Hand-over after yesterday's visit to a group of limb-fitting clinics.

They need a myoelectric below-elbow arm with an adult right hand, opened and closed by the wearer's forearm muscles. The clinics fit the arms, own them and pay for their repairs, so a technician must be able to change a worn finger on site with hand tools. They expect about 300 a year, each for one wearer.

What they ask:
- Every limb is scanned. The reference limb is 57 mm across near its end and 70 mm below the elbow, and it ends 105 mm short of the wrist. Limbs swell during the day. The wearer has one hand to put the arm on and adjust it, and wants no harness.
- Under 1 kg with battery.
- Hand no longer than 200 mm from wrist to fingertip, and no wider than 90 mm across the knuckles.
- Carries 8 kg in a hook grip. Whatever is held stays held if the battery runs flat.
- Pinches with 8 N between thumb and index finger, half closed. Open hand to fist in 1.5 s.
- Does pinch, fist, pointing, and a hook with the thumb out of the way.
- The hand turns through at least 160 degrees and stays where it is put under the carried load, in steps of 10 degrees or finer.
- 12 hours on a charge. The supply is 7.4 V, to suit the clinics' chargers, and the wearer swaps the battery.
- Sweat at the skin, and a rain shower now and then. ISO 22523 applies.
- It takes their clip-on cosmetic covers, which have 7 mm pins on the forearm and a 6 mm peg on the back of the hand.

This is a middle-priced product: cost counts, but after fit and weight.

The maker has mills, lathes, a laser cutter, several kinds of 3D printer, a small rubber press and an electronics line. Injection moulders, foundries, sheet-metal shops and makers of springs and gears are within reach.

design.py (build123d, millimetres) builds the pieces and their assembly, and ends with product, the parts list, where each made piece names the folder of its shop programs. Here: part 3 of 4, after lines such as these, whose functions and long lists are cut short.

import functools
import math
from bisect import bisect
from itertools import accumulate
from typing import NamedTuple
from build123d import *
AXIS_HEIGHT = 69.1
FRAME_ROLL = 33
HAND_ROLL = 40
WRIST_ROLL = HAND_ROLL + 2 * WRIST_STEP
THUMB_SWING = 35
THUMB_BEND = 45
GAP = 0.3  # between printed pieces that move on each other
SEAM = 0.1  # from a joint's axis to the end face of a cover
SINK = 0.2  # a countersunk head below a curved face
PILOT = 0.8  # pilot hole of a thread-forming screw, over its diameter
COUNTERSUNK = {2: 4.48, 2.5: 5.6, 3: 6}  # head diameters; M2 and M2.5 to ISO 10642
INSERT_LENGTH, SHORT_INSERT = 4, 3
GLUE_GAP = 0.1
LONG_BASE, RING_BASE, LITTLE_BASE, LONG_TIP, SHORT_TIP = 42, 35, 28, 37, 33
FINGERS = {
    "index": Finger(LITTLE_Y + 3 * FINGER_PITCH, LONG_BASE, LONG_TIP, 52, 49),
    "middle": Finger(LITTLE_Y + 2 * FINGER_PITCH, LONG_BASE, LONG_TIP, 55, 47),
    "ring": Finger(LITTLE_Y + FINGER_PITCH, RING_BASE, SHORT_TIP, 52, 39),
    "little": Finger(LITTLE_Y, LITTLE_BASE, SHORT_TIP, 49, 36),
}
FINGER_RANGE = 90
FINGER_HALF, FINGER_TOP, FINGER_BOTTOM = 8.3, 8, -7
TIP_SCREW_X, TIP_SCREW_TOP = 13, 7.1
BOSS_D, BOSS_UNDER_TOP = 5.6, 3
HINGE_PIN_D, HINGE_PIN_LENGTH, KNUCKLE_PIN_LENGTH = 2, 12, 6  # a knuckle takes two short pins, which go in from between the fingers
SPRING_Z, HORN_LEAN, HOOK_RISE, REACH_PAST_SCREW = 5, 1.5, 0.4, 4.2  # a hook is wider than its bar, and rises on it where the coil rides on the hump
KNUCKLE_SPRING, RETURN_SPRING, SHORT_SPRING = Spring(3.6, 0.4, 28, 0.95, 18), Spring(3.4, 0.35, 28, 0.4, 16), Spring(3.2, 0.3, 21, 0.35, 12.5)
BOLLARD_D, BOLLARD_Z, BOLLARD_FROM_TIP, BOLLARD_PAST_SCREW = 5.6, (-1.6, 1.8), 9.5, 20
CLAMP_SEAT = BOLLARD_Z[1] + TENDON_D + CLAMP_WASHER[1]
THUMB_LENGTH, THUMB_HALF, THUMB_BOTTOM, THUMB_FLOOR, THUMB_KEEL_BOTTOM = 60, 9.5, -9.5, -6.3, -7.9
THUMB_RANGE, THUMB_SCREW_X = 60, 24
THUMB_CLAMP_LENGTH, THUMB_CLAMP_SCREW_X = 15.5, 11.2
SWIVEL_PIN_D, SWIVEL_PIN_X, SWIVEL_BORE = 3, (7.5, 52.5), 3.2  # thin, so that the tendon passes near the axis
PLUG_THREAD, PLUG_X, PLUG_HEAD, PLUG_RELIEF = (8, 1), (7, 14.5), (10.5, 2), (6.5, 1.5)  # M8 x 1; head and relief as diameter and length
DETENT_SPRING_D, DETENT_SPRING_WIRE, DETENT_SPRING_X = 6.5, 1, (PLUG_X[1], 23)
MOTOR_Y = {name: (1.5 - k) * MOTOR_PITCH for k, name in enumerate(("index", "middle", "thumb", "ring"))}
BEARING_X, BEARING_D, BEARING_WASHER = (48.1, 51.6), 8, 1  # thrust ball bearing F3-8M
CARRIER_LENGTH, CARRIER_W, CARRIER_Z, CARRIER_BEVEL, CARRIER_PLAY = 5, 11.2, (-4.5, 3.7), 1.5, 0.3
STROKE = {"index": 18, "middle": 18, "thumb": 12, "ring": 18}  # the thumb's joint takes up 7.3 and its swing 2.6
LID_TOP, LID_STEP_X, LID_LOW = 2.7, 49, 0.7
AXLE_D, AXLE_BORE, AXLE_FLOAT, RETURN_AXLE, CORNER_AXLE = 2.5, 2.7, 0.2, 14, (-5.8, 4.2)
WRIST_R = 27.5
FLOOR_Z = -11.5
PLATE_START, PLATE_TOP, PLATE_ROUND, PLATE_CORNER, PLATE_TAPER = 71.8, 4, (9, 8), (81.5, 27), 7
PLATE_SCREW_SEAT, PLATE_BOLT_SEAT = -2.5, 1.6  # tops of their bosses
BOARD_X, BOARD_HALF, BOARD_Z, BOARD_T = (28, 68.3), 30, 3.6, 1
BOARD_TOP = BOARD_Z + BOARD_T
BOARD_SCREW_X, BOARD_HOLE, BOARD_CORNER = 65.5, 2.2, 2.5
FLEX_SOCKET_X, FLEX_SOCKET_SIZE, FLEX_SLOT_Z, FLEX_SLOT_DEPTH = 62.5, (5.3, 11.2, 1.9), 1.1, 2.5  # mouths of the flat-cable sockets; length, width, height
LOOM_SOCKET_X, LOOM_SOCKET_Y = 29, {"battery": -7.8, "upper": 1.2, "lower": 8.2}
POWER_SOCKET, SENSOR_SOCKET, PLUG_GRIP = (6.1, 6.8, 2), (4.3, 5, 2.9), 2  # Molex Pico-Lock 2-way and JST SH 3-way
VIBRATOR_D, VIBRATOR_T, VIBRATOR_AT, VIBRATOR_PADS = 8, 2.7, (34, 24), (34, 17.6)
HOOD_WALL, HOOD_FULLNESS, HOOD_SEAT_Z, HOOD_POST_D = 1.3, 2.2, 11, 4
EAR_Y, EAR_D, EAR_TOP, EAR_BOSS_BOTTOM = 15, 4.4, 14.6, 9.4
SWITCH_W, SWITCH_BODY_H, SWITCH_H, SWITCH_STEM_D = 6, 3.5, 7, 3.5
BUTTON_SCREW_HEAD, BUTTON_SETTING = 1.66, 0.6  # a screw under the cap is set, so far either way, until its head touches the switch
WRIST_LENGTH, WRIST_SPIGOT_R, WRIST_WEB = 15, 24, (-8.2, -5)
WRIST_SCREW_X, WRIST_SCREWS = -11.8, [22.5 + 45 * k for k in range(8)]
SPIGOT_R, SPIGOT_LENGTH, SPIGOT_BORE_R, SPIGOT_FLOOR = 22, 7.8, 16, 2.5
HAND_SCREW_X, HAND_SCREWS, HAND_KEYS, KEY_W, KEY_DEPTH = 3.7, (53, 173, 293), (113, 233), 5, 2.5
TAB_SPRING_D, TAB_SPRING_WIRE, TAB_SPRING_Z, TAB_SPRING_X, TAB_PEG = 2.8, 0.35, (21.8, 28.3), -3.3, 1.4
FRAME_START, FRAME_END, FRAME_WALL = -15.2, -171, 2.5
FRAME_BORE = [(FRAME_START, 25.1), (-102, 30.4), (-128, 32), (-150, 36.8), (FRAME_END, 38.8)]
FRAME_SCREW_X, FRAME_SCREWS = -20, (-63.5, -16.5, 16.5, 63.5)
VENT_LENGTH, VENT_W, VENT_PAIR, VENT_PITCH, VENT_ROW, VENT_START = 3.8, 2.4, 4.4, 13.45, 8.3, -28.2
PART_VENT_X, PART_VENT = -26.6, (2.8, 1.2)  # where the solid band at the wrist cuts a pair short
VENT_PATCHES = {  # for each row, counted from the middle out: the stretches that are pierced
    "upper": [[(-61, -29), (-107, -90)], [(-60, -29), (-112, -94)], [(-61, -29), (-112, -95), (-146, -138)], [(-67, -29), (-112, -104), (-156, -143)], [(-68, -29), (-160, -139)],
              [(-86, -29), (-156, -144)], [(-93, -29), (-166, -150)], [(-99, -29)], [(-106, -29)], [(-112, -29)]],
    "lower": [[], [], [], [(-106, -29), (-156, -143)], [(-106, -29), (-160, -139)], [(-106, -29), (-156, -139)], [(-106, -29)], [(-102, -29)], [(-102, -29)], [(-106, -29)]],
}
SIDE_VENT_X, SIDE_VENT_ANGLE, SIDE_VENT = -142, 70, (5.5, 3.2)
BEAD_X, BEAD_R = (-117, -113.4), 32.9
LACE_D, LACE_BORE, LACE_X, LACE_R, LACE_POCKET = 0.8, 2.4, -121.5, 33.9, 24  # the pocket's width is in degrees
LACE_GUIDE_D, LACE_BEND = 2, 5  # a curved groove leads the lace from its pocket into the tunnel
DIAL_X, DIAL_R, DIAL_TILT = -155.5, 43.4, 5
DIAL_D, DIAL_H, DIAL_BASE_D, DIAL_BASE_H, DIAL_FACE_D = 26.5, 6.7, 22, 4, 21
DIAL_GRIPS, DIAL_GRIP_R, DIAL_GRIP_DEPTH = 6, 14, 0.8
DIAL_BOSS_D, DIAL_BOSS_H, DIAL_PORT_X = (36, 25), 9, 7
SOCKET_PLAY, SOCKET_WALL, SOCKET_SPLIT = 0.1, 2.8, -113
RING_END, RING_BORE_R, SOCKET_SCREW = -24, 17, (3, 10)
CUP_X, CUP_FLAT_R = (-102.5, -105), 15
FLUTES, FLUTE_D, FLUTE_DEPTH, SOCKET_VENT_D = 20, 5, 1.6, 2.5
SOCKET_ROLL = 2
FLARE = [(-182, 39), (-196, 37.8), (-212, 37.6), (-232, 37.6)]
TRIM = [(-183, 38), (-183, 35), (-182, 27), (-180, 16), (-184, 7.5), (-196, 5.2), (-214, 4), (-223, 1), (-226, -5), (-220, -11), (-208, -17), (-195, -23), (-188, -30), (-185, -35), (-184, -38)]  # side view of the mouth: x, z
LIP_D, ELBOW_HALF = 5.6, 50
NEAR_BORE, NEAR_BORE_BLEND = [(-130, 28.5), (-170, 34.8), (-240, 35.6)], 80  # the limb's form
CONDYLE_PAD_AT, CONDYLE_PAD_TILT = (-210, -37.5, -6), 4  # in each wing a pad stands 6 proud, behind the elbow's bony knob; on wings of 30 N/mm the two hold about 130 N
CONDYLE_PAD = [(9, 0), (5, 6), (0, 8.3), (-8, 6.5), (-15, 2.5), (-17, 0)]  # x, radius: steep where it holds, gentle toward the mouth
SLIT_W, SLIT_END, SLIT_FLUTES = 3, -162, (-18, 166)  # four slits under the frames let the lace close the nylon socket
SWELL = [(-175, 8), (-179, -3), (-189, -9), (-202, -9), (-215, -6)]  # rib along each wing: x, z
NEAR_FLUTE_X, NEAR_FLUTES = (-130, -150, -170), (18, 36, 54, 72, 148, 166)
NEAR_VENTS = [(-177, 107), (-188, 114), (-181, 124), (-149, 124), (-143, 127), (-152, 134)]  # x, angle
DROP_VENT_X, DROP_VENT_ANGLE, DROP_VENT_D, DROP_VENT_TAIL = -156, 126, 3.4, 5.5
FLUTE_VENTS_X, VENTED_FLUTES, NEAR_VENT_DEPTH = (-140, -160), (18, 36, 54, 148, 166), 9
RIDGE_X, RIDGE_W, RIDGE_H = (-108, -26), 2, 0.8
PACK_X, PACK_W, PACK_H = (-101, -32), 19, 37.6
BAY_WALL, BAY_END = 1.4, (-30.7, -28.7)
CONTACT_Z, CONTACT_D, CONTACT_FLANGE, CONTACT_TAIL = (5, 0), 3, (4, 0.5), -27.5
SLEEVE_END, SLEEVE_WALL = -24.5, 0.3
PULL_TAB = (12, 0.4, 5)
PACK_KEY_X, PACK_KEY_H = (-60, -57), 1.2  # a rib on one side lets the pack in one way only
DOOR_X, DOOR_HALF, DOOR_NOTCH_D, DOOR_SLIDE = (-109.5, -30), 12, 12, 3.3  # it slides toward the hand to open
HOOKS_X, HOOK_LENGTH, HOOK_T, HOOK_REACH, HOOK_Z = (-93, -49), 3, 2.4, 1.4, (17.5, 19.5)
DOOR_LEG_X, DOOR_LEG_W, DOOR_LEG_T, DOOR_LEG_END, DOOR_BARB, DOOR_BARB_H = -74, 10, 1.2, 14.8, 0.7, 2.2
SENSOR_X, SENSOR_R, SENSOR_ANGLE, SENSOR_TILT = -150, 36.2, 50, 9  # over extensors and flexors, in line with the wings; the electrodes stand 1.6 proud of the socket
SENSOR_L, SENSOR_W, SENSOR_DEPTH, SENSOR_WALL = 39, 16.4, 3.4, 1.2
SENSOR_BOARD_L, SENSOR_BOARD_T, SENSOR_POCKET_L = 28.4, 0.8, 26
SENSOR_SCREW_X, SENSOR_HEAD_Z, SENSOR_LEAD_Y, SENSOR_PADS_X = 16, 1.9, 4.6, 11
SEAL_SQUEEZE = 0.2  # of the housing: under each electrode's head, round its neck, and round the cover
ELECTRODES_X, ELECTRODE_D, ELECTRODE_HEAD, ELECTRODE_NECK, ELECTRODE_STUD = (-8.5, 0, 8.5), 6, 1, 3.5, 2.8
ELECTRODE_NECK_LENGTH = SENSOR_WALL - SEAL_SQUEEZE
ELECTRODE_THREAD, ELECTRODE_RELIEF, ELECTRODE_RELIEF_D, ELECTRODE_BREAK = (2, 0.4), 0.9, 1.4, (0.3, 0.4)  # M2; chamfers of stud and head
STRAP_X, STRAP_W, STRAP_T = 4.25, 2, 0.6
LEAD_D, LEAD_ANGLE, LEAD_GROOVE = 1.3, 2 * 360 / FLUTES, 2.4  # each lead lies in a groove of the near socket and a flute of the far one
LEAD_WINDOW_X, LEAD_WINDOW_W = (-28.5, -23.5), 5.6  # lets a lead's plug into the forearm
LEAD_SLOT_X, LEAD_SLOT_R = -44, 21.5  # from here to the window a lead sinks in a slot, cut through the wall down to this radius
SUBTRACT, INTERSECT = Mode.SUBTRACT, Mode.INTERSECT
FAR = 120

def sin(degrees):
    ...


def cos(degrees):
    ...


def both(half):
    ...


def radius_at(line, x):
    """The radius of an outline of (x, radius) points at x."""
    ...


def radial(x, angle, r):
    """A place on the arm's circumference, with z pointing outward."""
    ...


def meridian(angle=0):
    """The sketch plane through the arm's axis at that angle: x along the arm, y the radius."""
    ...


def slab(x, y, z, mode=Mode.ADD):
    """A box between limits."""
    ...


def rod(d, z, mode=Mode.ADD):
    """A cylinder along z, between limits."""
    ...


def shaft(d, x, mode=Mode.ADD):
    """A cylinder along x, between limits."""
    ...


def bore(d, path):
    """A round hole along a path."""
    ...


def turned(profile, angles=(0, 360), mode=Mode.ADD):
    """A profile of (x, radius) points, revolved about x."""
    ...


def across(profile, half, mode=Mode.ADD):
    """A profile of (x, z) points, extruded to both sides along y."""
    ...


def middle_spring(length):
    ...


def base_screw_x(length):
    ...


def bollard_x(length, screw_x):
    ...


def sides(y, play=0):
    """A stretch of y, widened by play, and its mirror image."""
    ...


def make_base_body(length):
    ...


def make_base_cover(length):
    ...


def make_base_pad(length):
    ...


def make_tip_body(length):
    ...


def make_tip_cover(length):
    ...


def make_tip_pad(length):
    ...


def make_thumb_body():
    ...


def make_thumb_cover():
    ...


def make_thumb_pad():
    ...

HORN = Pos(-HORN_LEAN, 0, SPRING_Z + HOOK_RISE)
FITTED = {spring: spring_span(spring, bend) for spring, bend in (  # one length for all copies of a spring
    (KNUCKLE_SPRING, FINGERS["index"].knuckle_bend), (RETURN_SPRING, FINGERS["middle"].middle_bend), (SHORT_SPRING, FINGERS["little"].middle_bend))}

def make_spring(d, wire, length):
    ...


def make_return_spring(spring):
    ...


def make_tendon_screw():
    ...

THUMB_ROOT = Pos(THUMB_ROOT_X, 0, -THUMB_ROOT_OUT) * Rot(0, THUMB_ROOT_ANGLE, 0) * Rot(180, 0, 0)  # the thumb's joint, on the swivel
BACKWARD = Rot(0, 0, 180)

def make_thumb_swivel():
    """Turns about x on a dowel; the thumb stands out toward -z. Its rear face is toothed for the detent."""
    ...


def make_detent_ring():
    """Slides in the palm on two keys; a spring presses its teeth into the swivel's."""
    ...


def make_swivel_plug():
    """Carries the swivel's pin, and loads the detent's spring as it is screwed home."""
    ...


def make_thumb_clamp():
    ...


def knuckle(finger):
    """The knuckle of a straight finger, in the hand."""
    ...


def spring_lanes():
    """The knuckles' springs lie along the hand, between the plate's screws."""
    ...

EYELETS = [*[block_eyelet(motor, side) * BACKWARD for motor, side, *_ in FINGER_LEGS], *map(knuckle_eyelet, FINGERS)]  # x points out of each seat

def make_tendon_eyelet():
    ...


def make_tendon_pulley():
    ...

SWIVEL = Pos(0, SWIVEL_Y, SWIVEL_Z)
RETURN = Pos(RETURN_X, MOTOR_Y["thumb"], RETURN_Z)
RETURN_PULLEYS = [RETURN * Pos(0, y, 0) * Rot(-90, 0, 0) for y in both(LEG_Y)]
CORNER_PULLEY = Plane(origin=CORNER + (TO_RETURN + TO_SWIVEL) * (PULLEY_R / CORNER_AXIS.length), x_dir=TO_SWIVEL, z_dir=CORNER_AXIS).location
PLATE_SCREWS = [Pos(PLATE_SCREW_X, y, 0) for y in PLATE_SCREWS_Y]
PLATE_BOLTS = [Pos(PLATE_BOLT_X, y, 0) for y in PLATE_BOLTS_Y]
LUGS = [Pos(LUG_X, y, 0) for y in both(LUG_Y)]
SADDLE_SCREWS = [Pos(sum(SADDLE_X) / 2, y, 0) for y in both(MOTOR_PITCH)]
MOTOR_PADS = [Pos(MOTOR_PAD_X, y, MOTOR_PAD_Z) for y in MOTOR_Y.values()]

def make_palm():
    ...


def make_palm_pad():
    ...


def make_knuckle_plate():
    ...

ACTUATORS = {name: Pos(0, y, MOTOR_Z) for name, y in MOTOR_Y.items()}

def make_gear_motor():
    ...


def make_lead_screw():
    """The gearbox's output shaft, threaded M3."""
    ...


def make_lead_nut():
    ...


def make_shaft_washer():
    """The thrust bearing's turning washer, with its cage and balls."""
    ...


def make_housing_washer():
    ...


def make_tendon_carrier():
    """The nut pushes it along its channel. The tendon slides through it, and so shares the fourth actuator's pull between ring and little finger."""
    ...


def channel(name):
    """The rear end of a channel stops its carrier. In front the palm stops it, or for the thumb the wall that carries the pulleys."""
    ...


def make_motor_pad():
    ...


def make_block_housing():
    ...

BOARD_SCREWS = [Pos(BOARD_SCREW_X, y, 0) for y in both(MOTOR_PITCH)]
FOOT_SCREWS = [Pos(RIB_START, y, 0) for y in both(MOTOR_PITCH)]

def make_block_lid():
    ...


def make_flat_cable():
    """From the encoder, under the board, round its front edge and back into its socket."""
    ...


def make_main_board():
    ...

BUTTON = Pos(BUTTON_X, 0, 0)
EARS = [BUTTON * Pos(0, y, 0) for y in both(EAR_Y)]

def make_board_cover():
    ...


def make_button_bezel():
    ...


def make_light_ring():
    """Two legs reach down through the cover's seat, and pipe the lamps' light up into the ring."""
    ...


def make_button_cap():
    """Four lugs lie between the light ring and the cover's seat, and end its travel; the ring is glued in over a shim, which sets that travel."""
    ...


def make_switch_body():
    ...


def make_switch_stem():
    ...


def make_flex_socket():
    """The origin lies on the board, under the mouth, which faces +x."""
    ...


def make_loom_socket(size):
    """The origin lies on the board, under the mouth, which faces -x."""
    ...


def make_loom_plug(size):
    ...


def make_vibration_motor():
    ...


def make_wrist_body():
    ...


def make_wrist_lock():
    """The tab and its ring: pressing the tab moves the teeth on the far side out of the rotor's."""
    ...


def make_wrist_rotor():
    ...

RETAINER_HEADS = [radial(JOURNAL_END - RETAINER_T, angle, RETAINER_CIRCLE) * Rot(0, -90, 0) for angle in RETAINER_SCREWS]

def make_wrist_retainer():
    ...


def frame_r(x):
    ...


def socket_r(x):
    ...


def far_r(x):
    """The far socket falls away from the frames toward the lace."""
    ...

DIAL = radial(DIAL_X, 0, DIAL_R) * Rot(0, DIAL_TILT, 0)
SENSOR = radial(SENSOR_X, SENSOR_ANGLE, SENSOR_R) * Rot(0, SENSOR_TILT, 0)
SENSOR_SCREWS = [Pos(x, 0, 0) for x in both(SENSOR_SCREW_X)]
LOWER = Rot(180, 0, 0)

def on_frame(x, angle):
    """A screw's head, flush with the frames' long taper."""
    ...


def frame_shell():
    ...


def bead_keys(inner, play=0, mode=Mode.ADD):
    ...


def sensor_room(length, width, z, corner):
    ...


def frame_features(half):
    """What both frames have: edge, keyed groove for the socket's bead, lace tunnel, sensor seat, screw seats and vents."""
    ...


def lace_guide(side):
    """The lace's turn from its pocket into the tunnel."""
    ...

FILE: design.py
def make_upper_frame():
    with BuildPart() as part:
        add(frame_shell())
        with BuildPart():
            with BuildSketch(Plane(DIAL) * Rot(90, 0, 0)):
                with BuildLine():
                    foot, top = (DIAL_BOSS_D[0] / 2, -DIAL_BOSS_H), (DIAL_BOSS_D[1] / 2, 0)
                    RadiusArc(foot, top, DIAL_BOSS_H * 1.3)
                    Polyline(top, (0, 0), (0, -DIAL_BOSS_H), foot)
                make_face()
            revolve(axis=Plane(DIAL).location.z_axis)
            turned([(0, 0), *[(x, r + 1) for x, r in FRAME_BORE], (FRAME_END, FAR), (-2 * FAR, FAR), (-2 * FAR, 0)], mode=SUBTRACT)
        with Locations(DIAL):
            rod(DIAL_BASE_D + 2 * GLUE_GAP, (-DIAL_BASE_H, 1), SUBTRACT)
            slab((DIAL_PORT_X - 2, DIAL_PORT_X + 2), both(5), (-DIAL_BOSS_H - 1, -DIAL_BASE_H), SUBTRACT)
        turned([(LACE_X + 1.3, 30), (LACE_X + 1.3, LACE_R + 1.2), (LACE_X - 2.5, LACE_R + 1.2), *[(x, socket_r(x) + 1.5) for x in (-128, DIAL_X + DIAL_PORT_X)], (DIAL_X + DIAL_PORT_X, 30)],
               both(LACE_POCKET / 2), SUBTRACT)  # the lace runs forward from the dial inside the frame
        frame_features("upper")
        for side in (-1, 1):
            bore(LACE_GUIDE_D, lace_guide(side))
        with BuildSketch(*[Plane(radial(SIDE_VENT_X, angle, frame_r(SIDE_VENT_X) + 1)) for angle in both(SIDE_VENT_ANGLE)]):
            SlotOverall(*SIDE_VENT, rotation=90)
        rows = len(VENT_PATCHES["upper"])
        with BuildSketch(*[Plane(radial(PART_VENT_X, (row + 0.5) * VENT_ROW, frame_r(PART_VENT_X) + 1)) for row in range(1 - rows, rows, 2)]):
            SlotOverall(*PART_VENT, rotation=90)
        extrude(amount=-2 * FRAME_WALL, mode=SUBTRACT)
    return part.part


def make_lower_frame():
    with BuildPart() as part:
        add(frame_shell())
        slab((DOOR_X[0] - GAP, DOOR_X[1] + DOOR_SLIDE + GAP), both(DOOR_HALF + GAP), (0, FAR), SUBTRACT)
        frame_features("lower")
    return part.part


def make_dial_base():
    with BuildPart() as part:
        rod(DIAL_BASE_D, (-DIAL_BASE_H, 2))
        chamfer(part.edges().group_by(Axis.Z)[0], 0.5)
    return part.part


def make_dial_knob():
    with BuildPart() as part:
        rod(DIAL_D, (GAP, DIAL_H))
        fillet(part.edges().group_by(Axis.Z)[-1], 1.8)
        with PolarLocations(DIAL_D / 2 + DIAL_GRIP_R - DIAL_GRIP_DEPTH, DIAL_GRIPS):
            rod(2 * DIAL_GRIP_R, (0, DIAL_H), SUBTRACT)
        rod(DIAL_FACE_D, (DIAL_H - 0.4, DIAL_H), SUBTRACT)
        rod(DIAL_BASE_D + 0.1, (0, 2.05), SUBTRACT)
    return part.part


# ---------------------------------------------------------------- socket and battery

def flute_angles():
    return [360 * k / FLUTES for k in range(FLUTES)]


def flute_cutter(start, end):
    """A round-ended groove on top of the socket."""
    a, b = (Vector(x, 0, far_r(x) + FLUTE_D / 2 - FLUTE_DEPTH) for x in (start, end))
    with BuildPart() as cutter:
        with BuildSketch(Plane(origin=(a + b) / 2, x_dir=b - a, z_dir=(0, 1, 0))):
            SlotCenterToCenter((b - a).length, FLUTE_D)
            split(bisect_by=Plane.XZ, keep=Keep.BOTTOM)
        revolve(axis=Axis(a, b - a))
    return cutter.part


FRAME_HEADS = [half * on_frame(FRAME_SCREW_X, angle) for half in (Location(), LOWER) for angle in FRAME_SCREWS]
WRIST_HEADS = [radial(WRIST_SCREW_X, WRIST_ROLL - FRAME_ROLL + angle, WRIST_R - SINK) for angle in WRIST_SCREWS]
CUP_RIM_R = far_r(SOCKET_SPLIT) - SOCKET_WALL - 0.3
LEAD_EXIT = (SENSOR * Pos(SENSOR_L / 2, SENSOR_LEAD_Y, -SENSOR_WALL - 1)).position
LEAD_FLUTE = radial(SOCKET_SPLIT, LEAD_ANGLE, far_r(SOCKET_SPLIT) - FLUTE_DEPTH / 2).position
BAY_HALF = PACK_W / 2 + GAP


def pack_outline(x, play=0):
    """Section of the battery bay, open toward the lower frame."""
    with BuildSketch(Plane.YZ.offset(x)) as outline:
        with Locations((0, (PACK_H - FAR) / 2 + play)):
            SlotOverall(FAR, PACK_W + 2 * play, rotation=90)
    return outline.sketch


def door_barbs(z, play=0, mode=Mode.ADD):
    """A ridge on each of the door's two legs, which slopes both ways."""
    root, tip = BAY_HALF - 0.1, BAY_HALF - 0.1 + DOOR_BARB + play
    with BuildSketch(Plane.XY.offset(z[0])) as plan:
        Polygon((-0.3 - DOOR_BARB - 2 * play, root), (0.3 + DOOR_BARB + 2 * play, root), (0.3 + play, tip), (-0.3 - play, tip), align=None)
        mirror(about=Plane.XZ)
    add([Solid.extrude(face, (0, 0, z[1] - z[0])) for face in plan.sketch.faces()], mode=mode)

def make_far_socket():
    spigot_r, front = WRIST_SPIGOT_R - 0.15, WRIST_WEB[0] - 0.2
    outside = [(front, spigot_r - 0.6), (front - 0.6, spigot_r), (-WRIST_LENGTH, spigot_r), *[(x, far_r(x)) for x in (-WRIST_LENGTH, RING_END, FRAME_BORE[1][0], SOCKET_SPLIT)]]
    fluted = [angle for angle in flute_angles() if abs(angle - 180) > 30 and angle % 180 != 90]
    with BuildPart() as part:
        with BuildSketch(meridian()):
            with BuildLine():
                rim, floor = (SOCKET_SPLIT, CUP_RIM_R), (CUP_X[1], CUP_FLAT_R)
                TangentArc(floor, rim, tangent=(0, 1))  # cup for the end of the limb
                Polyline(floor, (CUP_X[1], 0), (CUP_X[0], 0), *[(x, far_r(x) - SOCKET_WALL) for x in (CUP_X[0], RING_END - 3)],
                         (RING_END, RING_BORE_R), (front, RING_BORE_R), *outside, rim)
            make_face()
        revolve(axis=Axis.X)
        with BuildPart():  # battery bay
            extrude(pack_outline(CUP_X[0] - 1, GAP + BAY_WALL), amount=BAY_END[1] - CUP_X[0] + 1)
            turned([(0, 0), (0, far_r(0) - 1), (SOCKET_SPLIT, far_r(SOCKET_SPLIT) - 1), (SOCKET_SPLIT, 0)], mode=INTERSECT)
        extrude(pack_outline(PACK_X[0] - GAP, GAP), amount=BAY_END[0] - PACK_X[0] + GAP, mode=SUBTRACT)
        slab((PACK_KEY_X[0] - GAP, PACK_KEY_X[1] + GAP), (0, BAY_HALF + BAY_WALL + 0.1), (-FAR, (PACK_H - PACK_W) / 2 + GAP), SUBTRACT)
        with Locations(LOWER):
            for x in HOOKS_X:  # each of the door's hooks comes down a notch, and slides under the wall
                shut, mouth, end = x - GAP, x + DOOR_SLIDE - 0.2, x + DOOR_SLIDE + HOOK_LENGTH + GAP
                across([(shut, HOOK_Z[0] - GAP), (end, HOOK_Z[0] - GAP), (end, FAR), (mouth, FAR), (mouth, HOOK_Z[1] + 0.1), (shut, HOOK_Z[1] + 0.1)], BAY_HALF + BAY_WALL + 0.1, SUBTRACT)
            for x, top in ((DOOR_LEG_X, DOOR_LEG_END + DOOR_BARB_H + GAP), (DOOR_LEG_X + DOOR_SLIDE, FAR)):  # notches for its barbs, shut and open
                with Locations((x, 0, 0)):
                    door_barbs((DOOR_LEG_END - GAP, top), 0.1, SUBTRACT)
        with Locations(*[(0, 0, z) for z in CONTACT_Z]):
            shaft(CONTACT_D + GLUE_GAP, BAY_END, SUBTRACT)
        with Locations(Rot(90, 0, 0), Rot(-90, 0, 0)):  # ridges in the gaps between the frames
            across([(x, far_r(x) + rise) for x, rise in ((RIDGE_X[0], -1), (RIDGE_X[0], RIDGE_H), (RIDGE_X[1], RIDGE_H), (RIDGE_X[1], -1))], RIDGE_W / 2)
        with Locations(*[Rot(angle, 0, 0) for angle in fluted]):
            add(flute_cutter(RING_END - 6, SOCKET_SPLIT - 3), mode=SUBTRACT)
        with Locations(*[radial(x, angle, far_r(x)) for angle in fluted if abs(angle - 180) > 40 for x in range(-50, -100, -15)]):
            rod(SOCKET_VENT_D, (-SOCKET_WALL - 1, 1), SUBTRACT)
        with Locations(Rot(LEAD_ANGLE, 0, 0), Rot(LEAD_ANGLE + 180, 0, 0)):
            slab((LEAD_SLOT_X, LEAD_WINDOW_X[0]), both(LEAD_GROOVE / 2), (LEAD_SLOT_R, FAR), SUBTRACT)
            slab(LEAD_WINDOW_X, both(LEAD_WINDOW_W / 2), (0, FAR), SUBTRACT)
        with Locations(*WRIST_HEADS, *FRAME_HEADS):
            rod(SOCKET_SCREW[0] * PILOT, (-SOCKET_SCREW[1] - 0.8, 0), SUBTRACT)
    return part.part


NEAR_OUTLINE = [(x, socket_r(x) - 0.3) for x in (BEAD_X[1], -121, -128, -139, -150, -160, FRAME_END)] + FLARE
NEAR_VENT_MOUTHS = [radial(x, side * angle, radius_at(NEAR_OUTLINE, x) + 1)
                    for x, angle in [*NEAR_VENTS, *[(x, angle) for x in FLUTE_VENTS_X for angle in VENTED_FLUTES]] for side in (-1, 1)]


def wall_point(x, z, depth):
    """The point of the near socket's side view that lies so deep in its wall, on the little finger's side."""
    r = radius_at(NEAR_OUTLINE, x) - depth
    return Vector(x, -math.sqrt(max(r * r - z * z, 0)), max(-r, min(z, r)))


def rolled_edge(path, diameters):
    """A round bead along a path on the socket's wall."""
    rings = []
    for k, d in enumerate(diameters):
        point, way = path @ (k / (len(diameters) - 1)), path % (k / (len(diameters) - 1))
        outward = Vector(0, point.Y, point.Z)
        rings.append(Wire.make_circle(d / 2, Plane(origin=point, z_dir=way, x_dir=outward - way * outward.dot(way))))
    return Solid.make_loft(rings)


def limb_room():
    with BuildPart() as room:
        with BuildSketch(meridian(-90)):
            with BuildLine():
                line = FilletPolyline((BEAD_X[1], CUP_RIM_R), *NEAR_BORE, radius=NEAR_BORE_BLEND)
                Polyline(line @ 1, (NEAR_BORE[-1][0], 0), (BEAD_X[1], 0), line @ 0)
            make_face()
        revolve(axis=Axis.X)
        pad = Pos(CONDYLE_PAD_AT) * Rot(0, CONDYLE_PAD_TILT, 0) * Rot(180, 0, 0)
        with BuildSketch(Plane(pad)):
            with BuildLine():
                Spline(*CONDYLE_PAD)
                Line(CONDYLE_PAD[-1], CONDYLE_PAD[0])
            make_face()
        revolve(axis=pad.x_axis, mode=SUBTRACT)
    return room.part


def elbow_room():
    """What lies behind the socket's mouth."""
    with BuildPart() as room:
        with BuildSketch(Plane.XZ):
            with BuildLine():
                trim, back = Spline(*TRIM), NEAR_BORE[-1][0]
                Polyline(trim @ 1, (TRIM[-1][0], -ELBOW_HALF), (back, -ELBOW_HALF), (back, ELBOW_HALF), (TRIM[0][0], ELBOW_HALF), trim @ 0)
            make_face()
        extrude(amount=ELBOW_HALF, both=True)
    return room.part


def near_socket_half():
    with BuildPart() as half:
        with BuildSketch(meridian()):
            with BuildLine():
                outer = Spline(*NEAR_OUTLINE)
                Polyline(outer @ 1, (NEAR_OUTLINE[-1][0], 0), (BEAD_X[1], 0), outer @ 0)
            make_face()
        revolve(axis=Axis.X, revolution_arc=180)
        add(elbow_room(), mode=SUBTRACT)
        points = [wall_point(x, z, SOCKET_WALL / 2) for x, z in TRIM]
        mouth = Edge.make_spline(points, [Vector(0, -1, 0), Vector(0, 1, 0)], parameters=[0, *accumulate((b - a).length for a, b in zip(points, points[1:]))], scale=False)
        add(rolled_edge(mouth, [LIP_D] * 41))
        add(rolled_edge(Edge.make_spline([wall_point(x, z, 0.6) for x, z in SWELL]), [0.6, 2.6, 3.6, 4, 4, 4, 3.6, 2.6, 0.6]))
        add(limb_room(), mode=SUBTRACT)
        groove = Edge.make_three_point_arc(*[(x, 0, radius_at(NEAR_OUTLINE, x) + FLUTE_D / 2 - FLUTE_DEPTH + 0.3) for x in NEAR_FLUTE_X])
        with Locations(*[Rot(angle, 0, 0) for angle in NEAR_FLUTES]):
            add(Solid.sweep(Face(Wire.make_circle(FLUTE_D / 2, Plane(origin=groove @ 0, z_dir=groove % 0, x_dir=(groove % 0).cross(Vector(0, 1, 0))))), Wire([groove])), mode=SUBTRACT)
    return half.part.solid()


def make_near_socket():
    """Slit like a collet, so that the frames squeeze it onto the limb. z is up; its two wings spring over the elbow, and the arm hangs on their pads."""
    half, foot = near_socket_half(), socket_r(BEAD_X[1]) - 1
    turns = [Rot(FRAME_ROLL - SOCKET_ROLL, 0, 0) * frame for frame in (Location(), LOWER)]
    with BuildPart() as part:
        add(half.fuse(half.mirror(Plane.XZ), glue=True))
        turned([(BEAD_X[1], foot), (BEAD_X[1], BEAD_R - 0.6), (BEAD_X[1] - 0.6, BEAD_R), (BEAD_X[0] + 0.6, BEAD_R), (BEAD_X[0], BEAD_R - 0.6), (BEAD_X[0], foot)])  # the bead
        with Locations(*turns):
            bead_keys(socket_r(BEAD_X[0]) - 0.1, 0.1, SUBTRACT)
        with Locations(*[turn * SENSOR for turn in turns]):
            sensor_room(SENSOR_L + 4, SENSOR_W + 5, (-12, 8), SENSOR_CORNER + 2)
        with BuildSketch(Plane(SENSOR).offset(SENSOR_FLOOR_Z - STRAP_T), mode=Mode.PRIVATE) as window:
            RectangleRounded(SENSOR_L + 3, SENSOR_W + 4, SENSOR_CORNER + 2)
        with Locations(*turns):  # each window is bevelled toward its frame, from where the sensor comes in
            add(Solid.extrude(window.sketch.face(), (0, 0, SENSOR_L)), mode=SUBTRACT)
        run = LEAD_FLUTE - LEAD_EXIT
        groove = Plane(origin=LEAD_EXIT, x_dir=run, z_dir=run.cross(Vector(0, cos(LEAD_ANGLE), sin(LEAD_ANGLE)))).location
        with Locations(*[turn * groove for turn in turns]):
            slab((0, run.length + 1), both(LEAD_GROOVE / 2), (-FLUTE_DEPTH / 2, 10), SUBTRACT)
        with Locations(*NEAR_VENT_MOUTHS):
            rod(SOCKET_VENT_D, (-NEAR_VENT_DEPTH, 0), SUBTRACT)
        with BuildSketch(*[Plane(radial(DROP_VENT_X, angle, radius_at(NEAR_OUTLINE, DROP_VENT_X) + 2)) for angle in both(DROP_VENT_ANGLE)]):
            r = DROP_VENT_D / 2
            flank = math.degrees(math.asin(r / DROP_VENT_TAIL))
            Circle(r)
            Polygon((-DROP_VENT_TAIL, 0), *[(-r * sin(flank), y) for y in both(r * cos(flank))], align=None)
        extrude(amount=-NEAR_VENT_DEPTH, mode=SUBTRACT)
        slits = [*[radial(BEAD_X[1], angle, 0) for angle in SLIT_FLUTES], *[turn * radial(BEAD_X[1], SENSOR_ANGLE, 0) for turn in turns]]
        with BuildSketch(*[Plane(slit).offset(CUP_FLAT_R) for slit in slits]):
            SlotOverall(2 * (BEAD_X[1] - SLIT_END), SLIT_W)
        extrude(amount=ELBOW_HALF, mode=SUBTRACT)
    return part.part


def make_battery_pack():
    with BuildPart() as part:
        with BuildSketch(Plane.YZ.offset(PACK_X[0])):
            SlotOverall(PACK_H, PACK_W, rotation=90)
        extrude(amount=PACK_X[1] - PACK_X[0])
        chamfer(part.edges().filter_by(Axis.X, reverse=True), 0.8)
        slab(PACK_KEY_X, (0, PACK_W / 2 + PACK_KEY_H), both((PACK_H - PACK_W) / 2))
        length, thickness, reach = PULL_TAB
        with Locations((sum(PACK_X) / 2, 0, -PACK_H / 2)):
            slab(both(length / 2), both(thickness / 2), (-reach, 1))
    return part.part


def make_contact_pin():
    """Its plunger stands as the pack presses it in."""
    flange_d, flange_t = CONTACT_FLANGE
    with BuildPart() as part:
        shaft(0.6 * CONTACT_D, (PACK_X[1], BAY_END[0]))
        fillet(part.edges().group_by(Axis.X)[0], 0.6)
        shaft(flange_d, (BAY_END[0] - flange_t, BAY_END[0]))
        shaft(CONTACT_D, (BAY_END[0], BAY_END[1]))
        shaft(CONTACT_D / 2, (BAY_END[1], CONTACT_TAIL))
    return part.part


def make_lead_sleeve():
    """Shrunk over a contact's solder cup and its lead, so that the wrist's twist doesn't work the joint."""
    with BuildPart() as part:
        shaft(CONTACT_D / 2 + 2 * SLEEVE_WALL, (BAY_END[1], SLEEVE_END))
        shaft(CONTACT_D / 2 - 0.04, (BAY_END[1], SLEEVE_END), SUBTRACT)
    return part.part


def make_battery_door():
    """Flush with the lower frame. Four square hooks carry the pack in a knock; two barbs keep the door from sliding open under about 14 N."""
    leg_y = BAY_HALF - 0.1
    with BuildPart() as part:
        stations = (RING_END, FRAME_BORE[1][0], SOCKET_SPLIT)
        turned([*[(x, frame_r(x)) for x in stations], *[(x, far_r(x) + SOCKET_PLAY) for x in stations[::-1]]], both(90))
        slab(DOOR_X, both(DOOR_HALF), (0, FAR), INTERSECT)
        for x in (PACK_X[0] + 8, PACK_X[1] - 14):  # two ribs hold the pack up in its bay
            slab((x, x + 2), both(PACK_W / 2 - 2), (PACK_H / 2, far_r(x) + 0.5))
        for x in HOOKS_X:
            for y in sides((leg_y - HOOK_T, leg_y)):
                slab((x - HOOK_LENGTH / 2, x + 1.5 * HOOK_LENGTH), y, (HOOK_Z[0], far_r(x) + 0.5))
            for y in sides((leg_y, leg_y + HOOK_REACH)):
                slab((x, x + HOOK_LENGTH), y, HOOK_Z)
        with Locations((DOOR_LEG_X, 0, 0)):
            for y in sides((leg_y - DOOR_LEG_T, leg_y)):
                slab(both(DOOR_LEG_W / 2), y, (DOOR_LEG_END, far_r(DOOR_LEG_X) + 0.5))
            door_barbs((DOOR_LEG_END, DOOR_LEG_END + DOOR_BARB_H))
        with Locations((DOOR_X[0] - 2, 0)):  # notch and lip for a fingernail
            rod(DOOR_NOTCH_D, (0, FAR), SUBTRACT)
            rod(DOOR_NOTCH_D + 4, (0, far_r(DOOR_X[0]) + 1), SUBTRACT)
    return part.part


# ---------------------------------------------------------------- muscle sensors
# The origin lies on the frame's bosses; the skin is toward -z.

SENSOR_BOARD_Z = -SENSOR_DEPTH - SENSOR_BOARD_T
SENSOR_FLOOR_Z = SENSOR_BOARD_Z - SENSOR_WALL
SENSOR_CORNER = 3


def sensor_lead_way():
    slab((SENSOR_POCKET_L / 2 - 1, SENSOR_L), (SENSOR_LEAD_Y - 1, SENSOR_LEAD_Y + 1), (-SENSOR_DEPTH, -SENSOR_WALL), SUBTRACT)


def make_sensor_cover():
    with BuildPart() as part:
        with BuildSketch():
            RectangleRounded(SENSOR_L, SENSOR_W, SENSOR_CORNER)
        extrude(amount=SENSOR_BOARD_Z)
        slab(both(SENSOR_BOARD_L / 2 + 0.2), both(SENSOR_W), (SENSOR_BOARD_Z, -SENSOR_DEPTH), SUBTRACT)
        slab(both(SENSOR_POCKET_L / 2), both(SENSOR_W / 2 - SENSOR_WALL), (SENSOR_BOARD_Z, -1), SUBTRACT)
        with Locations(*SENSOR_SCREWS):
            rod(3, (SENSOR_BOARD_Z, 0), SUBTRACT)
        sensor_lead_way()
    return part.part


def sensor_housing_blank():
    with BuildPart() as blank:
        with BuildSketch(Plane.XY.offset(-SENSOR_WALL)):
            RectangleRounded(SENSOR_L + 2 * SENSOR_WALL, SENSOR_W + 2 * SENSOR_WALL, SENSOR_CORNER + SENSOR_WALL)
        extrude(amount=SENSOR_FLOOR_Z + SENSOR_WALL)
        fillet(blank.edges().group_by(Axis.Z)[0], SENSOR_WALL)
    return blank.part


def make_sensor_housing():
    with BuildPart() as part:
        add(sensor_housing_blank())
        with BuildSketch():
            RectangleRounded(SENSOR_L - 2 * SEAL_SQUEEZE, SENSOR_W - 2 * SEAL_SQUEEZE, SENSOR_CORNER - SEAL_SQUEEZE)
        extrude(amount=SENSOR_BOARD_Z, mode=SUBTRACT)
        with Locations(*[(x, 0) for x in ELECTRODES_X]):
            rod(ELECTRODE_NECK - 2 * SEAL_SQUEEZE, (SENSOR_FLOOR_Z, 0), SUBTRACT)
        sensor_lead_way()
    return part.part


def make_sensor_board():
    with BuildPart() as part:
        with BuildSketch():
            RectangleRounded(SENSOR_BOARD_L, SENSOR_W, 1)
            with Locations(*[(x, 0) for x in ELECTRODES_X]):
                Circle(BOARD_HOLE / 2, mode=SUBTRACT)
        extrude(amount=SENSOR_BOARD_T)
    return part.part


def make_electrode():
    """z = 0 is the shoulder that bears on the board; the stud is M2."""
    with BuildPart() as part:
        rod(ELECTRODE_D, (-ELECTRODE_NECK_LENGTH - ELECTRODE_HEAD, -ELECTRODE_NECK_LENGTH))
        chamfer(part.edges().group_by(Axis.Z)[0], ELECTRODE_BREAK[1])
        rod(ELECTRODE_NECK, (-ELECTRODE_NECK_LENGTH, 0))
        rod(ELECTRODE_RELIEF_D, (0, ELECTRODE_RELIEF))
        rod(ELECTRODE_THREAD[0], (ELECTRODE_RELIEF, ELECTRODE_STUD))
        chamfer(part.edges().group_by(Axis.Z)[-1], ELECTRODE_BREAK[0])
    return part.part


def make_sensor_strap():
    with BuildPart() as part:
        with BuildSketch(Plane.YZ):
            for grow, mode in ((STRAP_T, Mode.ADD), (0, SUBTRACT)):
                with Locations((0, SENSOR_FLOOR_Z / 2)):
                    RectangleRounded(SENSOR_W + 2 * (SENSOR_WALL + grow), 2 * grow - SENSOR_FLOOR_Z, SENSOR_WALL + grow, mode=mode)
        extrude(amount=STRAP_W / 2, both=True)
    return part.part


# ---------------------------------------------------------------- standard parts

def make_countersunk_screw(d, length):
    head = COUNTERSUNK[d] / 2
    with BuildPart() as part:
        with BuildSketch(Plane.XZ):
            Polygon((0, 0), (head, 0), (d / 2, d / 2 - head), (d / 2, d / 10 - length), (0.4 * d, -length), (0, -length), align=None)
        revolve(axis=Axis.Z)
        with BuildSketch():
            RegularPolygon(0.32 * d, 6, major_radius=False)
        extrude(amount=-0.44 * d, mode=SUBTRACT)
    return part.part


def make_pan_screw(d, length, head, high, point):
    with BuildPart() as part:
        rod(head, (0, high))
        fillet(part.edges().group_by(Axis.Z)[-1], 0.5 * high)
        with PolarLocations(0, 2, angular_range=180):
            slab(both(0.27 * head), both(0.06 * head), (0.35 * high, high), SUBTRACT)
        with BuildSketch(Plane.XZ):
            Polygon((0, 0), (d / 2, 0), (d / 2, point - length), (d / 2 - point / 2, -length), (0, -length), align=None)
        revolve(axis=Axis.Z)
    return part.part


def make_tapping_screw(d, length):
    return make_pan_screw(d, length, 1.9 * d, 0.83 * d, 0.8 * d)


def make_insert(d, length=INSERT_LENGTH):
    with BuildPart() as part:
        rod(d + 1, (-length, 0))
        rod(d, (-length, 0), SUBTRACT)
    return part.part


def make_dowel(d, length):
    with BuildPart() as part:
        rod(d, (0, length))
        chamfer(part.edges().filter_by(GeomType.CIRCLE), d / 10)
    return part.part


def make_nut():
    with BuildPart() as part:
        with BuildSketch():
            RegularPolygon(2, 6, major_radius=False)
            Circle(1, mode=SUBTRACT)
        extrude(amount=1.6)
    return part.part


if __name__ == "__main__":
    arm = Pos(0, 0, AXIS_HEIGHT)
    forearm, wrist, hand, socket = (arm * Rot(roll, 0, 0) for roll in (FRAME_ROLL, WRIST_ROLL, HAND_ROLL, SOCKET_ROLL))
    frames = [forearm, forearm * LOWER]
    sensors = [frame * SENSOR for frame in frames]
    electrodes = [sensor * Pos(x, 0, SENSOR_BOARD_Z) for sensor in sensors for x in ELECTRODES_X]
    actuators = {name: hand * place for name, place in ACTUATORS.items()}
    swivel = hand * SWIVEL * Rot(THUMB_SWING, 0, 0)
    root = swivel * THUMB_ROOT
    thumb = root * Rot(0, THUMB_BEND, 0)
    knuckles = {name: hand * knuckle(f) for name, f in FINGERS.items()}
    bases = {name: knuckles[name] * Rot(0, f.knuckle_bend, 0) for name, f in FINGERS.items()}
    middles = {name: bases[name] * Pos(f.base, 0, 0) for name, f in FINGERS.items()}
    tips = {name: middles[name] * Rot(0, f.middle_bend, 0) for name, f in FINGERS.items()}

    # The nine hinges: the straight joint's place, its bend, and the bodies before and after it
    hinges = {**{f"{name} knuckle": (knuckles[name], f.knuckle_bend, "hand", f"{name} base") for name, f in FINGERS.items()},
              **{f"{name} middle joint": (middles[name], f.middle_bend, f"{name} base", f"{name} tip") for name, f in FINGERS.items()},
              "thumb flexion": (root, THUMB_BEND, "thumb swivel", "thumb")}

    # Each hinge's spring is hooked on two bars, one before the joint and one after it
    over = Pos(0, 0, SPRING_Z)
    bars = {**{f"{name} knuckle": (hand * lane * Pos(KNUCKLE_SPRING.reach, 0, 0) * over, bases[name] * HORN) for name, lane in zip(FINGERS, spring_lanes())},
            **{f"{name} middle joint": (middles[name] * Pos(-middle_spring(f.base).reach, 0, 0) * over, tips[name] * HORN) for name, f in FINGERS.items()},
            "thumb flexion": (root * BACKWARD * HORN, thumb * Pos(KNUCKLE_SPRING.reach, 0, 0) * over)}
    coils = {name: Plane(origin=(a.position + b.position) / 2, z_dir=b.position - a.position, x_dir=a.y_axis.direction.cross(b.position - a.position)).location
             for name, (a, b) in bars.items()}
    spring_of = {**dict.fromkeys(hinges, KNUCKLE_SPRING), **{f"{name} middle joint": middle_spring(f.base) for name, f in FINGERS.items()}}
    sprung = {spring: [name for name in hinges if spring_of[name] == spring] for spring in FITTED}
    pulleys = {name: hand * place for name, place in zip(("first return pulley", "second return pulley", "corner pulley"), (*RETURN_PULLEYS, CORNER_PULLEY))}

    # A whole stroke bends a digit fully, with a tenth to spare; the nuts stand so far from open as their knuckles are bent
    drawn = {name: STROKE[name] * (THUMB_BEND / THUMB_RANGE if name == "thumb" else FINGERS[name].knuckle_bend / FINGER_RANGE) for name in MOTOR_Y}
    nuts = {name: place * Pos(channel(name)[1] - CARRIER_LENGTH / 2 - drawn[name], 0, 0) for name, place in actuators.items()}

    cover_screws = [*[(bases[name] * Pos(base_screw_x(f.base), 0, 0), FINGER_TOP) for name, f in FINGERS.items()], *[(tip * Pos(TIP_SCREW_X, 0, 0), TIP_SCREW_TOP) for tip in tips.values()],
                    (thumb * Pos(THUMB_SCREW_X, 0, 0), FINGER_TOP), (root * BACKWARD * Pos(THUMB_CLAMP_SCREW_X, 0, 0), FINGER_TOP)]
    loom_sockets = {name: hand * Pos(LOOM_SOCKET_X, y, BOARD_TOP) for name, y in LOOM_SOCKET_Y.items()}
    bollards = {**{f"{name} tip": tips[name] * Pos(bollard_x(f.tip, TIP_SCREW_X), 0, 0) for name, f in FINGERS.items()}, "thumb": thumb * Pos(bollard_x(THUMB_LENGTH, THUMB_SCREW_X), 0, 0)}
    long_bases, long_tips, short_tips = [bases["index"], bases["middle"]], [tips["index"], tips["middle"]], [tips["ring"], tips["little"]]
    along_x, along_y = Rot(0, 90, 0), Rot(-90, 0, 0)

    def copies(piece, places):
        return [place * piece for place in places]

    def springs(spring):
        return copies(make_return_spring(spring), [coils[name] * Pos(0, 0, -FITTED[spring] / 2) for name in sprung[spring]])

    assembly = Compound(children=[
        forearm * make_far_socket(),  # Far socket-1
        socket * make_near_socket(),  # Near socket-1
        forearm * make_upper_frame(),  # Upper frame-1
        forearm * LOWER * make_lower_frame(),  # Lower frame-1
        forearm * DIAL * make_dial_base(),  # Dial base-1
        forearm * DIAL * make_dial_knob(),  # Dial knob-1
        forearm * make_battery_pack(),  # Battery pack-1
        *copies(make_contact_pin(), [forearm * Pos(0, 0, z) for z in CONTACT_Z]),  # Contact pin
        *copies(make_lead_sleeve(), [forearm * Pos(0, 0, z) for z in CONTACT_Z]),  # Lead sleeve
        forearm * LOWER * make_battery_door(),  # Battery door-1
        *copies(make_countersunk_screw(*SOCKET_SCREW), [forearm * head for head in (*WRIST_HEADS, *FRAME_HEADS)]),  # Socket screw
        *copies(make_sensor_cover(), sensors),  # Sensor cover
        *copies(make_sensor_housing(), sensors),  # Sensor housing
        *copies(make_sensor_board(), [sensor * Pos(0, 0, SENSOR_BOARD_Z) for sensor in sensors]),  # Sensor board
        *copies(make_electrode(), electrodes),  # Electrode
        *copies(make_nut(), [place * Pos(0, 0, SENSOR_BOARD_T) for place in electrodes]),  # Electrode nut
        *copies(make_sensor_strap(), [sensor * Pos(x, 0, 0) for sensor in sensors for x in both(STRAP_X)]),  # Sensor strap
        *copies(make_insert(2), [sensor * place for sensor in sensors for place in SENSOR_SCREWS]),  # Sensor insert
        *copies(make_countersunk_screw(2, 6), [sensor * place * Pos(0, 0, SENSOR_HEAD_Z) for sensor in sensors for place in SENSOR_SCREWS]),  # Sensor screw
        wrist * make_wrist_body(),  # Wrist body-1
        wrist * make_wrist_lock(),  # Wrist lock-1
        wrist * Pos(TAB_SPRING_X, 0, TAB_SPRING_Z[0]) * make_spring(TAB_SPRING_D, TAB_SPRING_WIRE, TAB_SPRING_Z[1] - TAB_SPRING_Z[0]),  # Lock spring-1
        hand * make_wrist_rotor(),  # Wrist rotor-1
        hand * make_wrist_retainer(),  # Wrist retainer-1
        *copies(make_tapping_screw(2.9, 13), [hand * head for head in RETAINER_HEADS]),  # Retainer screw
        *copies(make_insert(2.5), [hand * radial(HAND_SCREW_X, angle, SPIGOT_R - 0.1) for angle in HAND_SCREWS]),  # Rotor insert
        *copies(make_countersunk_screw(2.5, 10), [hand * radial(HAND_SCREW_X, angle, WRIST_R - SINK) for angle in HAND_SCREWS]),  # Hand screw
        hand * make_palm(),  # Palm-1
        hand * make_palm_pad(),  # Palm pad-1
        hand * make_knuckle_plate(),  # Knuckle plate-1
        *copies(make_insert(2), [hand * place * Pos(0, 0, FLOOR_Z) for place in (*LUGS, *SADDLE_SCREWS)]),  # Palm insert
        *copies(make_insert(2, SHORT_INSERT), [hand * place * Pos(0, 0, PLATE_SCREW_SEAT) for place in PLATE_SCREWS]),  # Plate insert
        *copies(make_insert(2.5, SHORT_INSERT), [hand * place * Pos(0, 0, PLATE_BOLT_SEAT) for place in PLATE_BOLTS]),  # Large palm insert
        *copies(make_countersunk_screw(2, 10), [hand * place * Pos(0, 0, PLATE_TOP - SINK) for place in PLATE_SCREWS]),  # Plate screw
        *copies(make_countersunk_screw(2.5, 5), [hand * place * Pos(0, 0, PLATE_TOP - SINK) for place in PLATE_BOLTS]),  # Large plate screw
        *copies(make_tendon_eyelet(), [hand * place for place in EYELETS]),  # Tendon eyelet
        *copies(make_tendon_pulley(), pulleys.values()),  # Tendon pulley
        hand * RETURN * Pos(0, -RETURN_AXLE / 2, 0) * along_y * make_dowel(AXLE_D, RETURN_AXLE),  # Return axle-1
        hand * CORNER_PULLEY * Pos(0, 0, CORNER_AXLE[0]) * make_dowel(AXLE_D, CORNER_AXLE[1] - CORNER_AXLE[0]),  # Corner axle-1
        *copies(make_motor_pad(), [hand * place for place in MOTOR_PADS]),  # Motor pad
        hand * make_block_housing(),  # Block housing-1
        hand * make_block_lid(),  # Block lid-1
        *copies(make_countersunk_screw(2, 16), [hand * lug * Pos(0, 0, LID_LOW) for lug in LUGS]),  # Block screw
        *copies(make_countersunk_screw(2, 20), [hand * place * Pos(0, 0, LID_TOP) for place in SADDLE_SCREWS]),  # Saddle screw
        *copies(make_gear_motor(), actuators.values()),  # Gear motor
        *copies(make_lead_screw(), actuators.values()),  # Lead screw
        *copies(make_lead_nut(), nuts.values()),  # Lead nut
        *copies(make_tendon_carrier(), nuts.values()),  # Tendon carrier
        *copies(make_shaft_washer(), [place * Pos(BEARING_X[0], 0, 0) * along_x for place in actuators.values()]),  # Bearing shaft washer
        *copies(make_housing_washer(), [place * Pos(BEARING_X[1] - BEARING_WASHER, 0, 0) * along_x for place in actuators.values()]),  # Bearing housing washer
        *copies(make_flat_cable(), [hand * Pos(0, y, 0) for y in MOTOR_Y.values()]),  # Flat cable
        hand * Pos(0, 0, BOARD_Z) * make_main_board(),  # Main board-1
        hand * BUTTON * Pos(0, 0, BOARD_TOP) * Rot(0, 0, 90) * make_switch_body(),  # Switch body-1
        hand * BUTTON * Pos(0, 0, BOARD_TOP) * make_switch_stem(),  # Switch stem-1
        hand * Pos(*VIBRATOR_AT, BOARD_TOP) * make_vibration_motor(),  # Vibration motor-1
        *copies(make_flex_socket(), [hand * Pos(FLEX_SOCKET_X, y, BOARD_TOP) for y in MOTOR_Y.values()]),  # Flat cable socket
        loom_sockets["battery"] * make_loom_socket(POWER_SOCKET),  # Power socket-1
        loom_sockets["battery"] * make_loom_plug(POWER_SOCKET),  # Power plug-1
        *copies(make_loom_socket(SENSOR_SOCKET), [loom_sockets["upper"], loom_sockets["lower"]]),  # Sensor socket
        *copies(make_loom_plug(SENSOR_SOCKET), [loom_sockets["upper"], loom_sockets["lower"]]),  # Sensor plug
        hand * make_board_cover(),  # Board cover-1
        *copies(make_tapping_screw(2, 12), [hand * place * Pos(0, 0, HOOD_SEAT_Z) for place in BOARD_SCREWS]),  # Board screw
        *copies(make_tapping_screw(2, 6), [hand * place * Pos(0, 0, BOARD_TOP + HOOD_WALL) for place in FOOT_SCREWS]),  # Foot screw

        hand * BUTTON * make_button_bezel(),  # Button bezel-1
        hand * BUTTON * make_light_ring(),  # Light ring-1
        hand * BUTTON * make_button_cap(),  # Button cap-1
        hand * BUTTON * Pos(0, 0, BOARD_TOP + SWITCH_H + BUTTON_SCREW_HEAD) * Rot(180, 0, 0) * make_tapping_screw(2, 5),  # Button screw-1
        *copies(make_tapping_screw(1.7, 5), [hand * place * Pos(0, 0, EAR_TOP) for place in EARS]),  # Bezel screw
        *copies(make_base_body(LONG_BASE), long_bases),  # Long base body
        *copies(make_base_cover(LONG_BASE), long_bases),  # Long base cover
        *copies(make_base_pad(LONG_BASE), long_bases),  # Long base pad
        bases["ring"] * make_base_body(RING_BASE),  # Ring base body-1
        bases["ring"] * make_base_cover(RING_BASE),  # Ring base cover-1
        bases["ring"] * make_base_pad(RING_BASE),  # Ring base pad-1
        bases["little"] * make_base_body(LITTLE_BASE),  # Little base body-1
        bases["little"] * make_base_cover(LITTLE_BASE),  # Little base cover-1
        bases["little"] * make_base_pad(LITTLE_BASE),  # Little base pad-1
        *copies(make_tip_body(LONG_TIP), long_tips),  # Long tip body
        *copies(make_tip_cover(LONG_TIP), long_tips),  # Long tip cover
        *copies(make_tip_pad(LONG_TIP), long_tips),  # Long tip pad
        *copies(make_tip_body(SHORT_TIP), short_tips),  # Short tip body
        *copies(make_tip_cover(SHORT_TIP), short_tips),  # Short tip cover
        *copies(make_tip_pad(SHORT_TIP), short_tips),  # Short tip pad
        swivel * make_thumb_swivel(),  # Thumb swivel-1
        root * BACKWARD * make_thumb_clamp(),  # Thumb clamp-1
        thumb * make_thumb_body(),  # Thumb body-1
        thumb * make_thumb_cover(),  # Thumb cover-1
        thumb * make_thumb_pad(),  # Thumb pad-1
        hand * SWIVEL * Pos(SWIVEL_PIN_X[0], 0, 0) * along_x * make_dowel(SWIVEL_PIN_D, SWIVEL_PIN_X[1] - SWIVEL_PIN_X[0]),  # Swivel pin-1
        hand * SWIVEL * make_swivel_plug(),  # Swivel plug-1
        hand * SWIVEL * make_detent_ring(),  # Detent ring-1
        hand * SWIVEL * Pos(DETENT_SPRING_X[0], 0, 0) * along_x * make_spring(DETENT_SPRING_D, DETENT_SPRING_WIRE, DETENT_SPRING_X[1] - DETENT_SPRING_X[0]),  # Detent spring-1
        *copies(make_dowel(HINGE_PIN_D, KNUCKLE_PIN_LENGTH), [place * side * Pos(0, SEAM / 2, 0) * along_y for place in knuckles.values() for side in (Location(), BACKWARD)]),  # Knuckle pin
        *copies(make_dowel(HINGE_PIN_D, HINGE_PIN_LENGTH), [place * Pos(0, -HINGE_PIN_LENGTH / 2, 0) * along_y for place in (*middles.values(), root)]),  # Hinge pin
        *springs(KNUCKLE_SPRING),  # Knuckle spring
        *springs(RETURN_SPRING),  # Return spring
        *springs(SHORT_SPRING),  # Short return spring
        *copies(make_insert(2), [place * Pos(0, 0, top - BOSS_UNDER_TOP) for place, top in cover_screws]),  # Cover insert
        *copies(make_countersunk_screw(2, 6), [place * Pos(0, 0, top - SINK) for place, top in cover_screws]),  # Cover screw
        *copies(make_insert(2), [place * Pos(0, 0, BOLLARD_Z[1]) for place in bollards.values()]),  # Clamp insert
        *copies(make_tendon_screw(), [place * Pos(0, 0, CLAMP_SEAT) for place in bollards.values()]),  # Tendon screw
    ])

    def at(place, x=0, y=0, z=0):
        return [round(v, 3) for v in (place * Pos(x, y, z)).position]

    def way(place, x=0, y=0, z=0):
        return [round(v, 5) for v in ((place * Pos(x, y, z)).position - place.position).normalized()]

    def each(piece, count, first=1):
        return [f"{piece}-{k}" for k in range(first, first + count)]

    def put(names, place, x=0, y=0, z=0, travel=20):
        return {"put": [names] if isinstance(names, str) else names, "from": way(place, x, y, z), "travel": travel}

    def steered(name, *moves):
        """Put in along straight moves, each a place and a step in it, listed from its seat outward."""
        return {"put": [name], "path": [[round(v, 3) for v in (place * Pos(*step)).position - place.position] for place, step in moves]}

    def group(name, *steps):
        return {"group": name, "steps": list(steps)}

    def first(*names):
        return {"put": list(names)}

    def made(name, material="PA12", finish="#2b2c31 plastic", **more):
        return {name: {"folder": name.lower().replace(" ", "_"), "material": material, "finish": finish, **more}}

    def bought(name, what, material=None, finish=None, **more):
        return {name: {"bought": what, **({"material": material} if material else {}), **({"finish": finish} if finish else {}), **more}}

    def male(d, pitch, start, end):
        return [{"male": True, "d": d, "pitch": pitch, "from": [0, 0, start], "to": [0, 0, end]}]

    def plug_thread(is_male, place, start, end):
        return [{"male": is_male, "d": PLUG_THREAD[0], "pitch": PLUG_THREAD[1], "from": at(place, start), "to": at(place, end)}]

    FINGER_GREY, PAD_GREY = "#45474f plastic", "#8d9096 rubber"
    ACTUATOR = "self-locking linear actuator: long 12 mm brushed motor 6 V 0.66 A with encoder, planetary gearbox 6.6:1, stainless lead screw M3 x 0.5 and hexagon bronze nut"
    THRUST_BEARING = "stainless thrust ball bearing F3-8M, 3 x 8 x 3.5, static rating 380 N"
    A1, A2 = ("stainless steel 303", "stainless steel"), ("stainless steel 304", "stainless steel")  # for pins and for screws
    DIAL_UNIT = "lace tightening dial 27 mm with ratchet and spool"
    SWITCH = "tactile switch 6 x 6 x 7, surface mount, 3.5 N"
    POWER_CONNECTOR, SENSOR_CONNECTOR = "Molex Pico-Lock connector pair, 2-way, 1.5 pitch, 3.5 A", "JST SH connector pair, 3-way, side entry"

    # The copies of each segment: body, cover, pad
    segments = {f"{name} {part}": [f"{size} {part} {piece}-{k}" for piece in ("body", "cover", "pad")]
                for part, sizes in (("base", (("Long", 1), ("Long", 2), ("Ring", 1), ("Little", 1))), ("tip", (("Long", 1), ("Long", 2), ("Short", 1), ("Short", 2))))
                for name, (size, k) in zip(FINGERS, sizes)}
    segments["thumb"] = ["Thumb body-1", "Thumb cover-1", "Thumb pad-1"]
    places = {**{f"{name} base": place for name, place in bases.items()}, **{f"{name} tip": place for name, place in tips.items()}, "thumb": thumb, "thumb swivel": root, "hand": hand}
    lower_half = {**{name: names[0] for name, names in segments.items()}, "thumb swivel": "Thumb swivel-1", "hand": "Palm-1"}
    ends = [*[f"{name} tip" for name in FINGERS], "thumb"]
    return_springs = {name: copy for spring, piece in ((KNUCKLE_SPRING, "Knuckle spring"), (RETURN_SPRING, "Return spring"), (SHORT_SPRING, "Short return spring"))
                      for name, copy in zip(sprung[spring], each(piece, len(sprung[spring])))}
    hinge_pins = dict(zip(hinges, [*[each("Knuckle pin", 2, 2 * k + 1) for k in range(4)], *[[pin] for pin in each("Hinge pin", 5)]]))
    palm_inserts = [*each("Palm insert", 4), *each("Plate insert", 4), *each("Large palm insert", 2)]
    eyelets, block_screws = each("Tendon eyelet", len(EYELETS)), [*each("Block screw", 2), *each("Saddle screw", 2)]
    number = {name: k for k, name in enumerate(MOTOR_Y, 1)}
    driver = {"index": "index", "middle": "middle", "ring": "ring", "little": "ring"}

    bodies = {
        "forearm": [],
        "dial": ["Dial knob-1"],
        "lock": ["Wrist lock-1"],
        "hand": ["Wrist rotor-1", "Wrist retainer-1", *each("Retainer screw", 4), *each("Rotor insert", 3), *each("Hand screw", 3), "Palm-1", "Palm pad-1", "Knuckle plate-1",
                 *palm_inserts, *each("Plate screw", 4), *each("Large plate screw", 2), *eyelets, "Return axle-1", "Corner axle-1", *each("Motor pad", 4),
                 "Block housing-1", "Block lid-1", *block_screws, *each("Gear motor", 4), *each("Bearing housing washer", 4), *each("Flat cable", 4), "Main board-1",
                 "Switch body-1", "Vibration motor-1", *each("Flat cable socket", 4), "Power socket-1", "Power plug-1", *each("Sensor socket", 2), *each("Sensor plug", 2),
                 "Board cover-1", *each("Board screw", 2), *each("Foot screw", 2), "Button bezel-1", "Light ring-1", *each("Bezel screw", 2),
                 "Swivel pin-1", "Swivel plug-1", "Detent spring-1"],
        "button": ["Button cap-1", "Button screw-1", "Switch stem-1"],
        "detent": ["Detent ring-1"],
        **{name: [f"Tendon pulley-{k}"] for k, name in enumerate(pulleys, 1)},
        **{f"{name} screw": [f"Lead screw-{k}", f"Bearing shaft washer-{k}"] for name, k in number.items()},
        **{f"{name} nut": [f"Lead nut-{k}", f"Tendon carrier-{k}"] for name, k in number.items()},
        **{name: [*names, f"Cover insert-{k}", f"Cover screw-{k}"] for k, (name, names) in enumerate(segments.items(), 1)},
        "thumb swivel": ["Thumb swivel-1", "Thumb clamp-1", "Cover insert-10", "Cover screw-10"],
    }
    for k, name in enumerate(ends, 1):
        bodies[name] += [f"Clamp insert-{k}", f"Tendon screw-{k}"]
    for name, (place, bend, before, after) in hinges.items():
        bodies[before] += [return_springs[name]]
        bodies[before if after == "thumb" else after] += hinge_pins[name]

    opening = {name: round(-drawn[name], 2) for name in MOTOR_Y}
    closing = {name: round(STROKE[name] - drawn[name], 2) for name in MOTOR_Y}
    nut_of = {**{f"{name} {joint}": driver[name] for name in FINGERS for joint in ("knuckle", "middle joint")}, "thumb flexion": "thumb"}
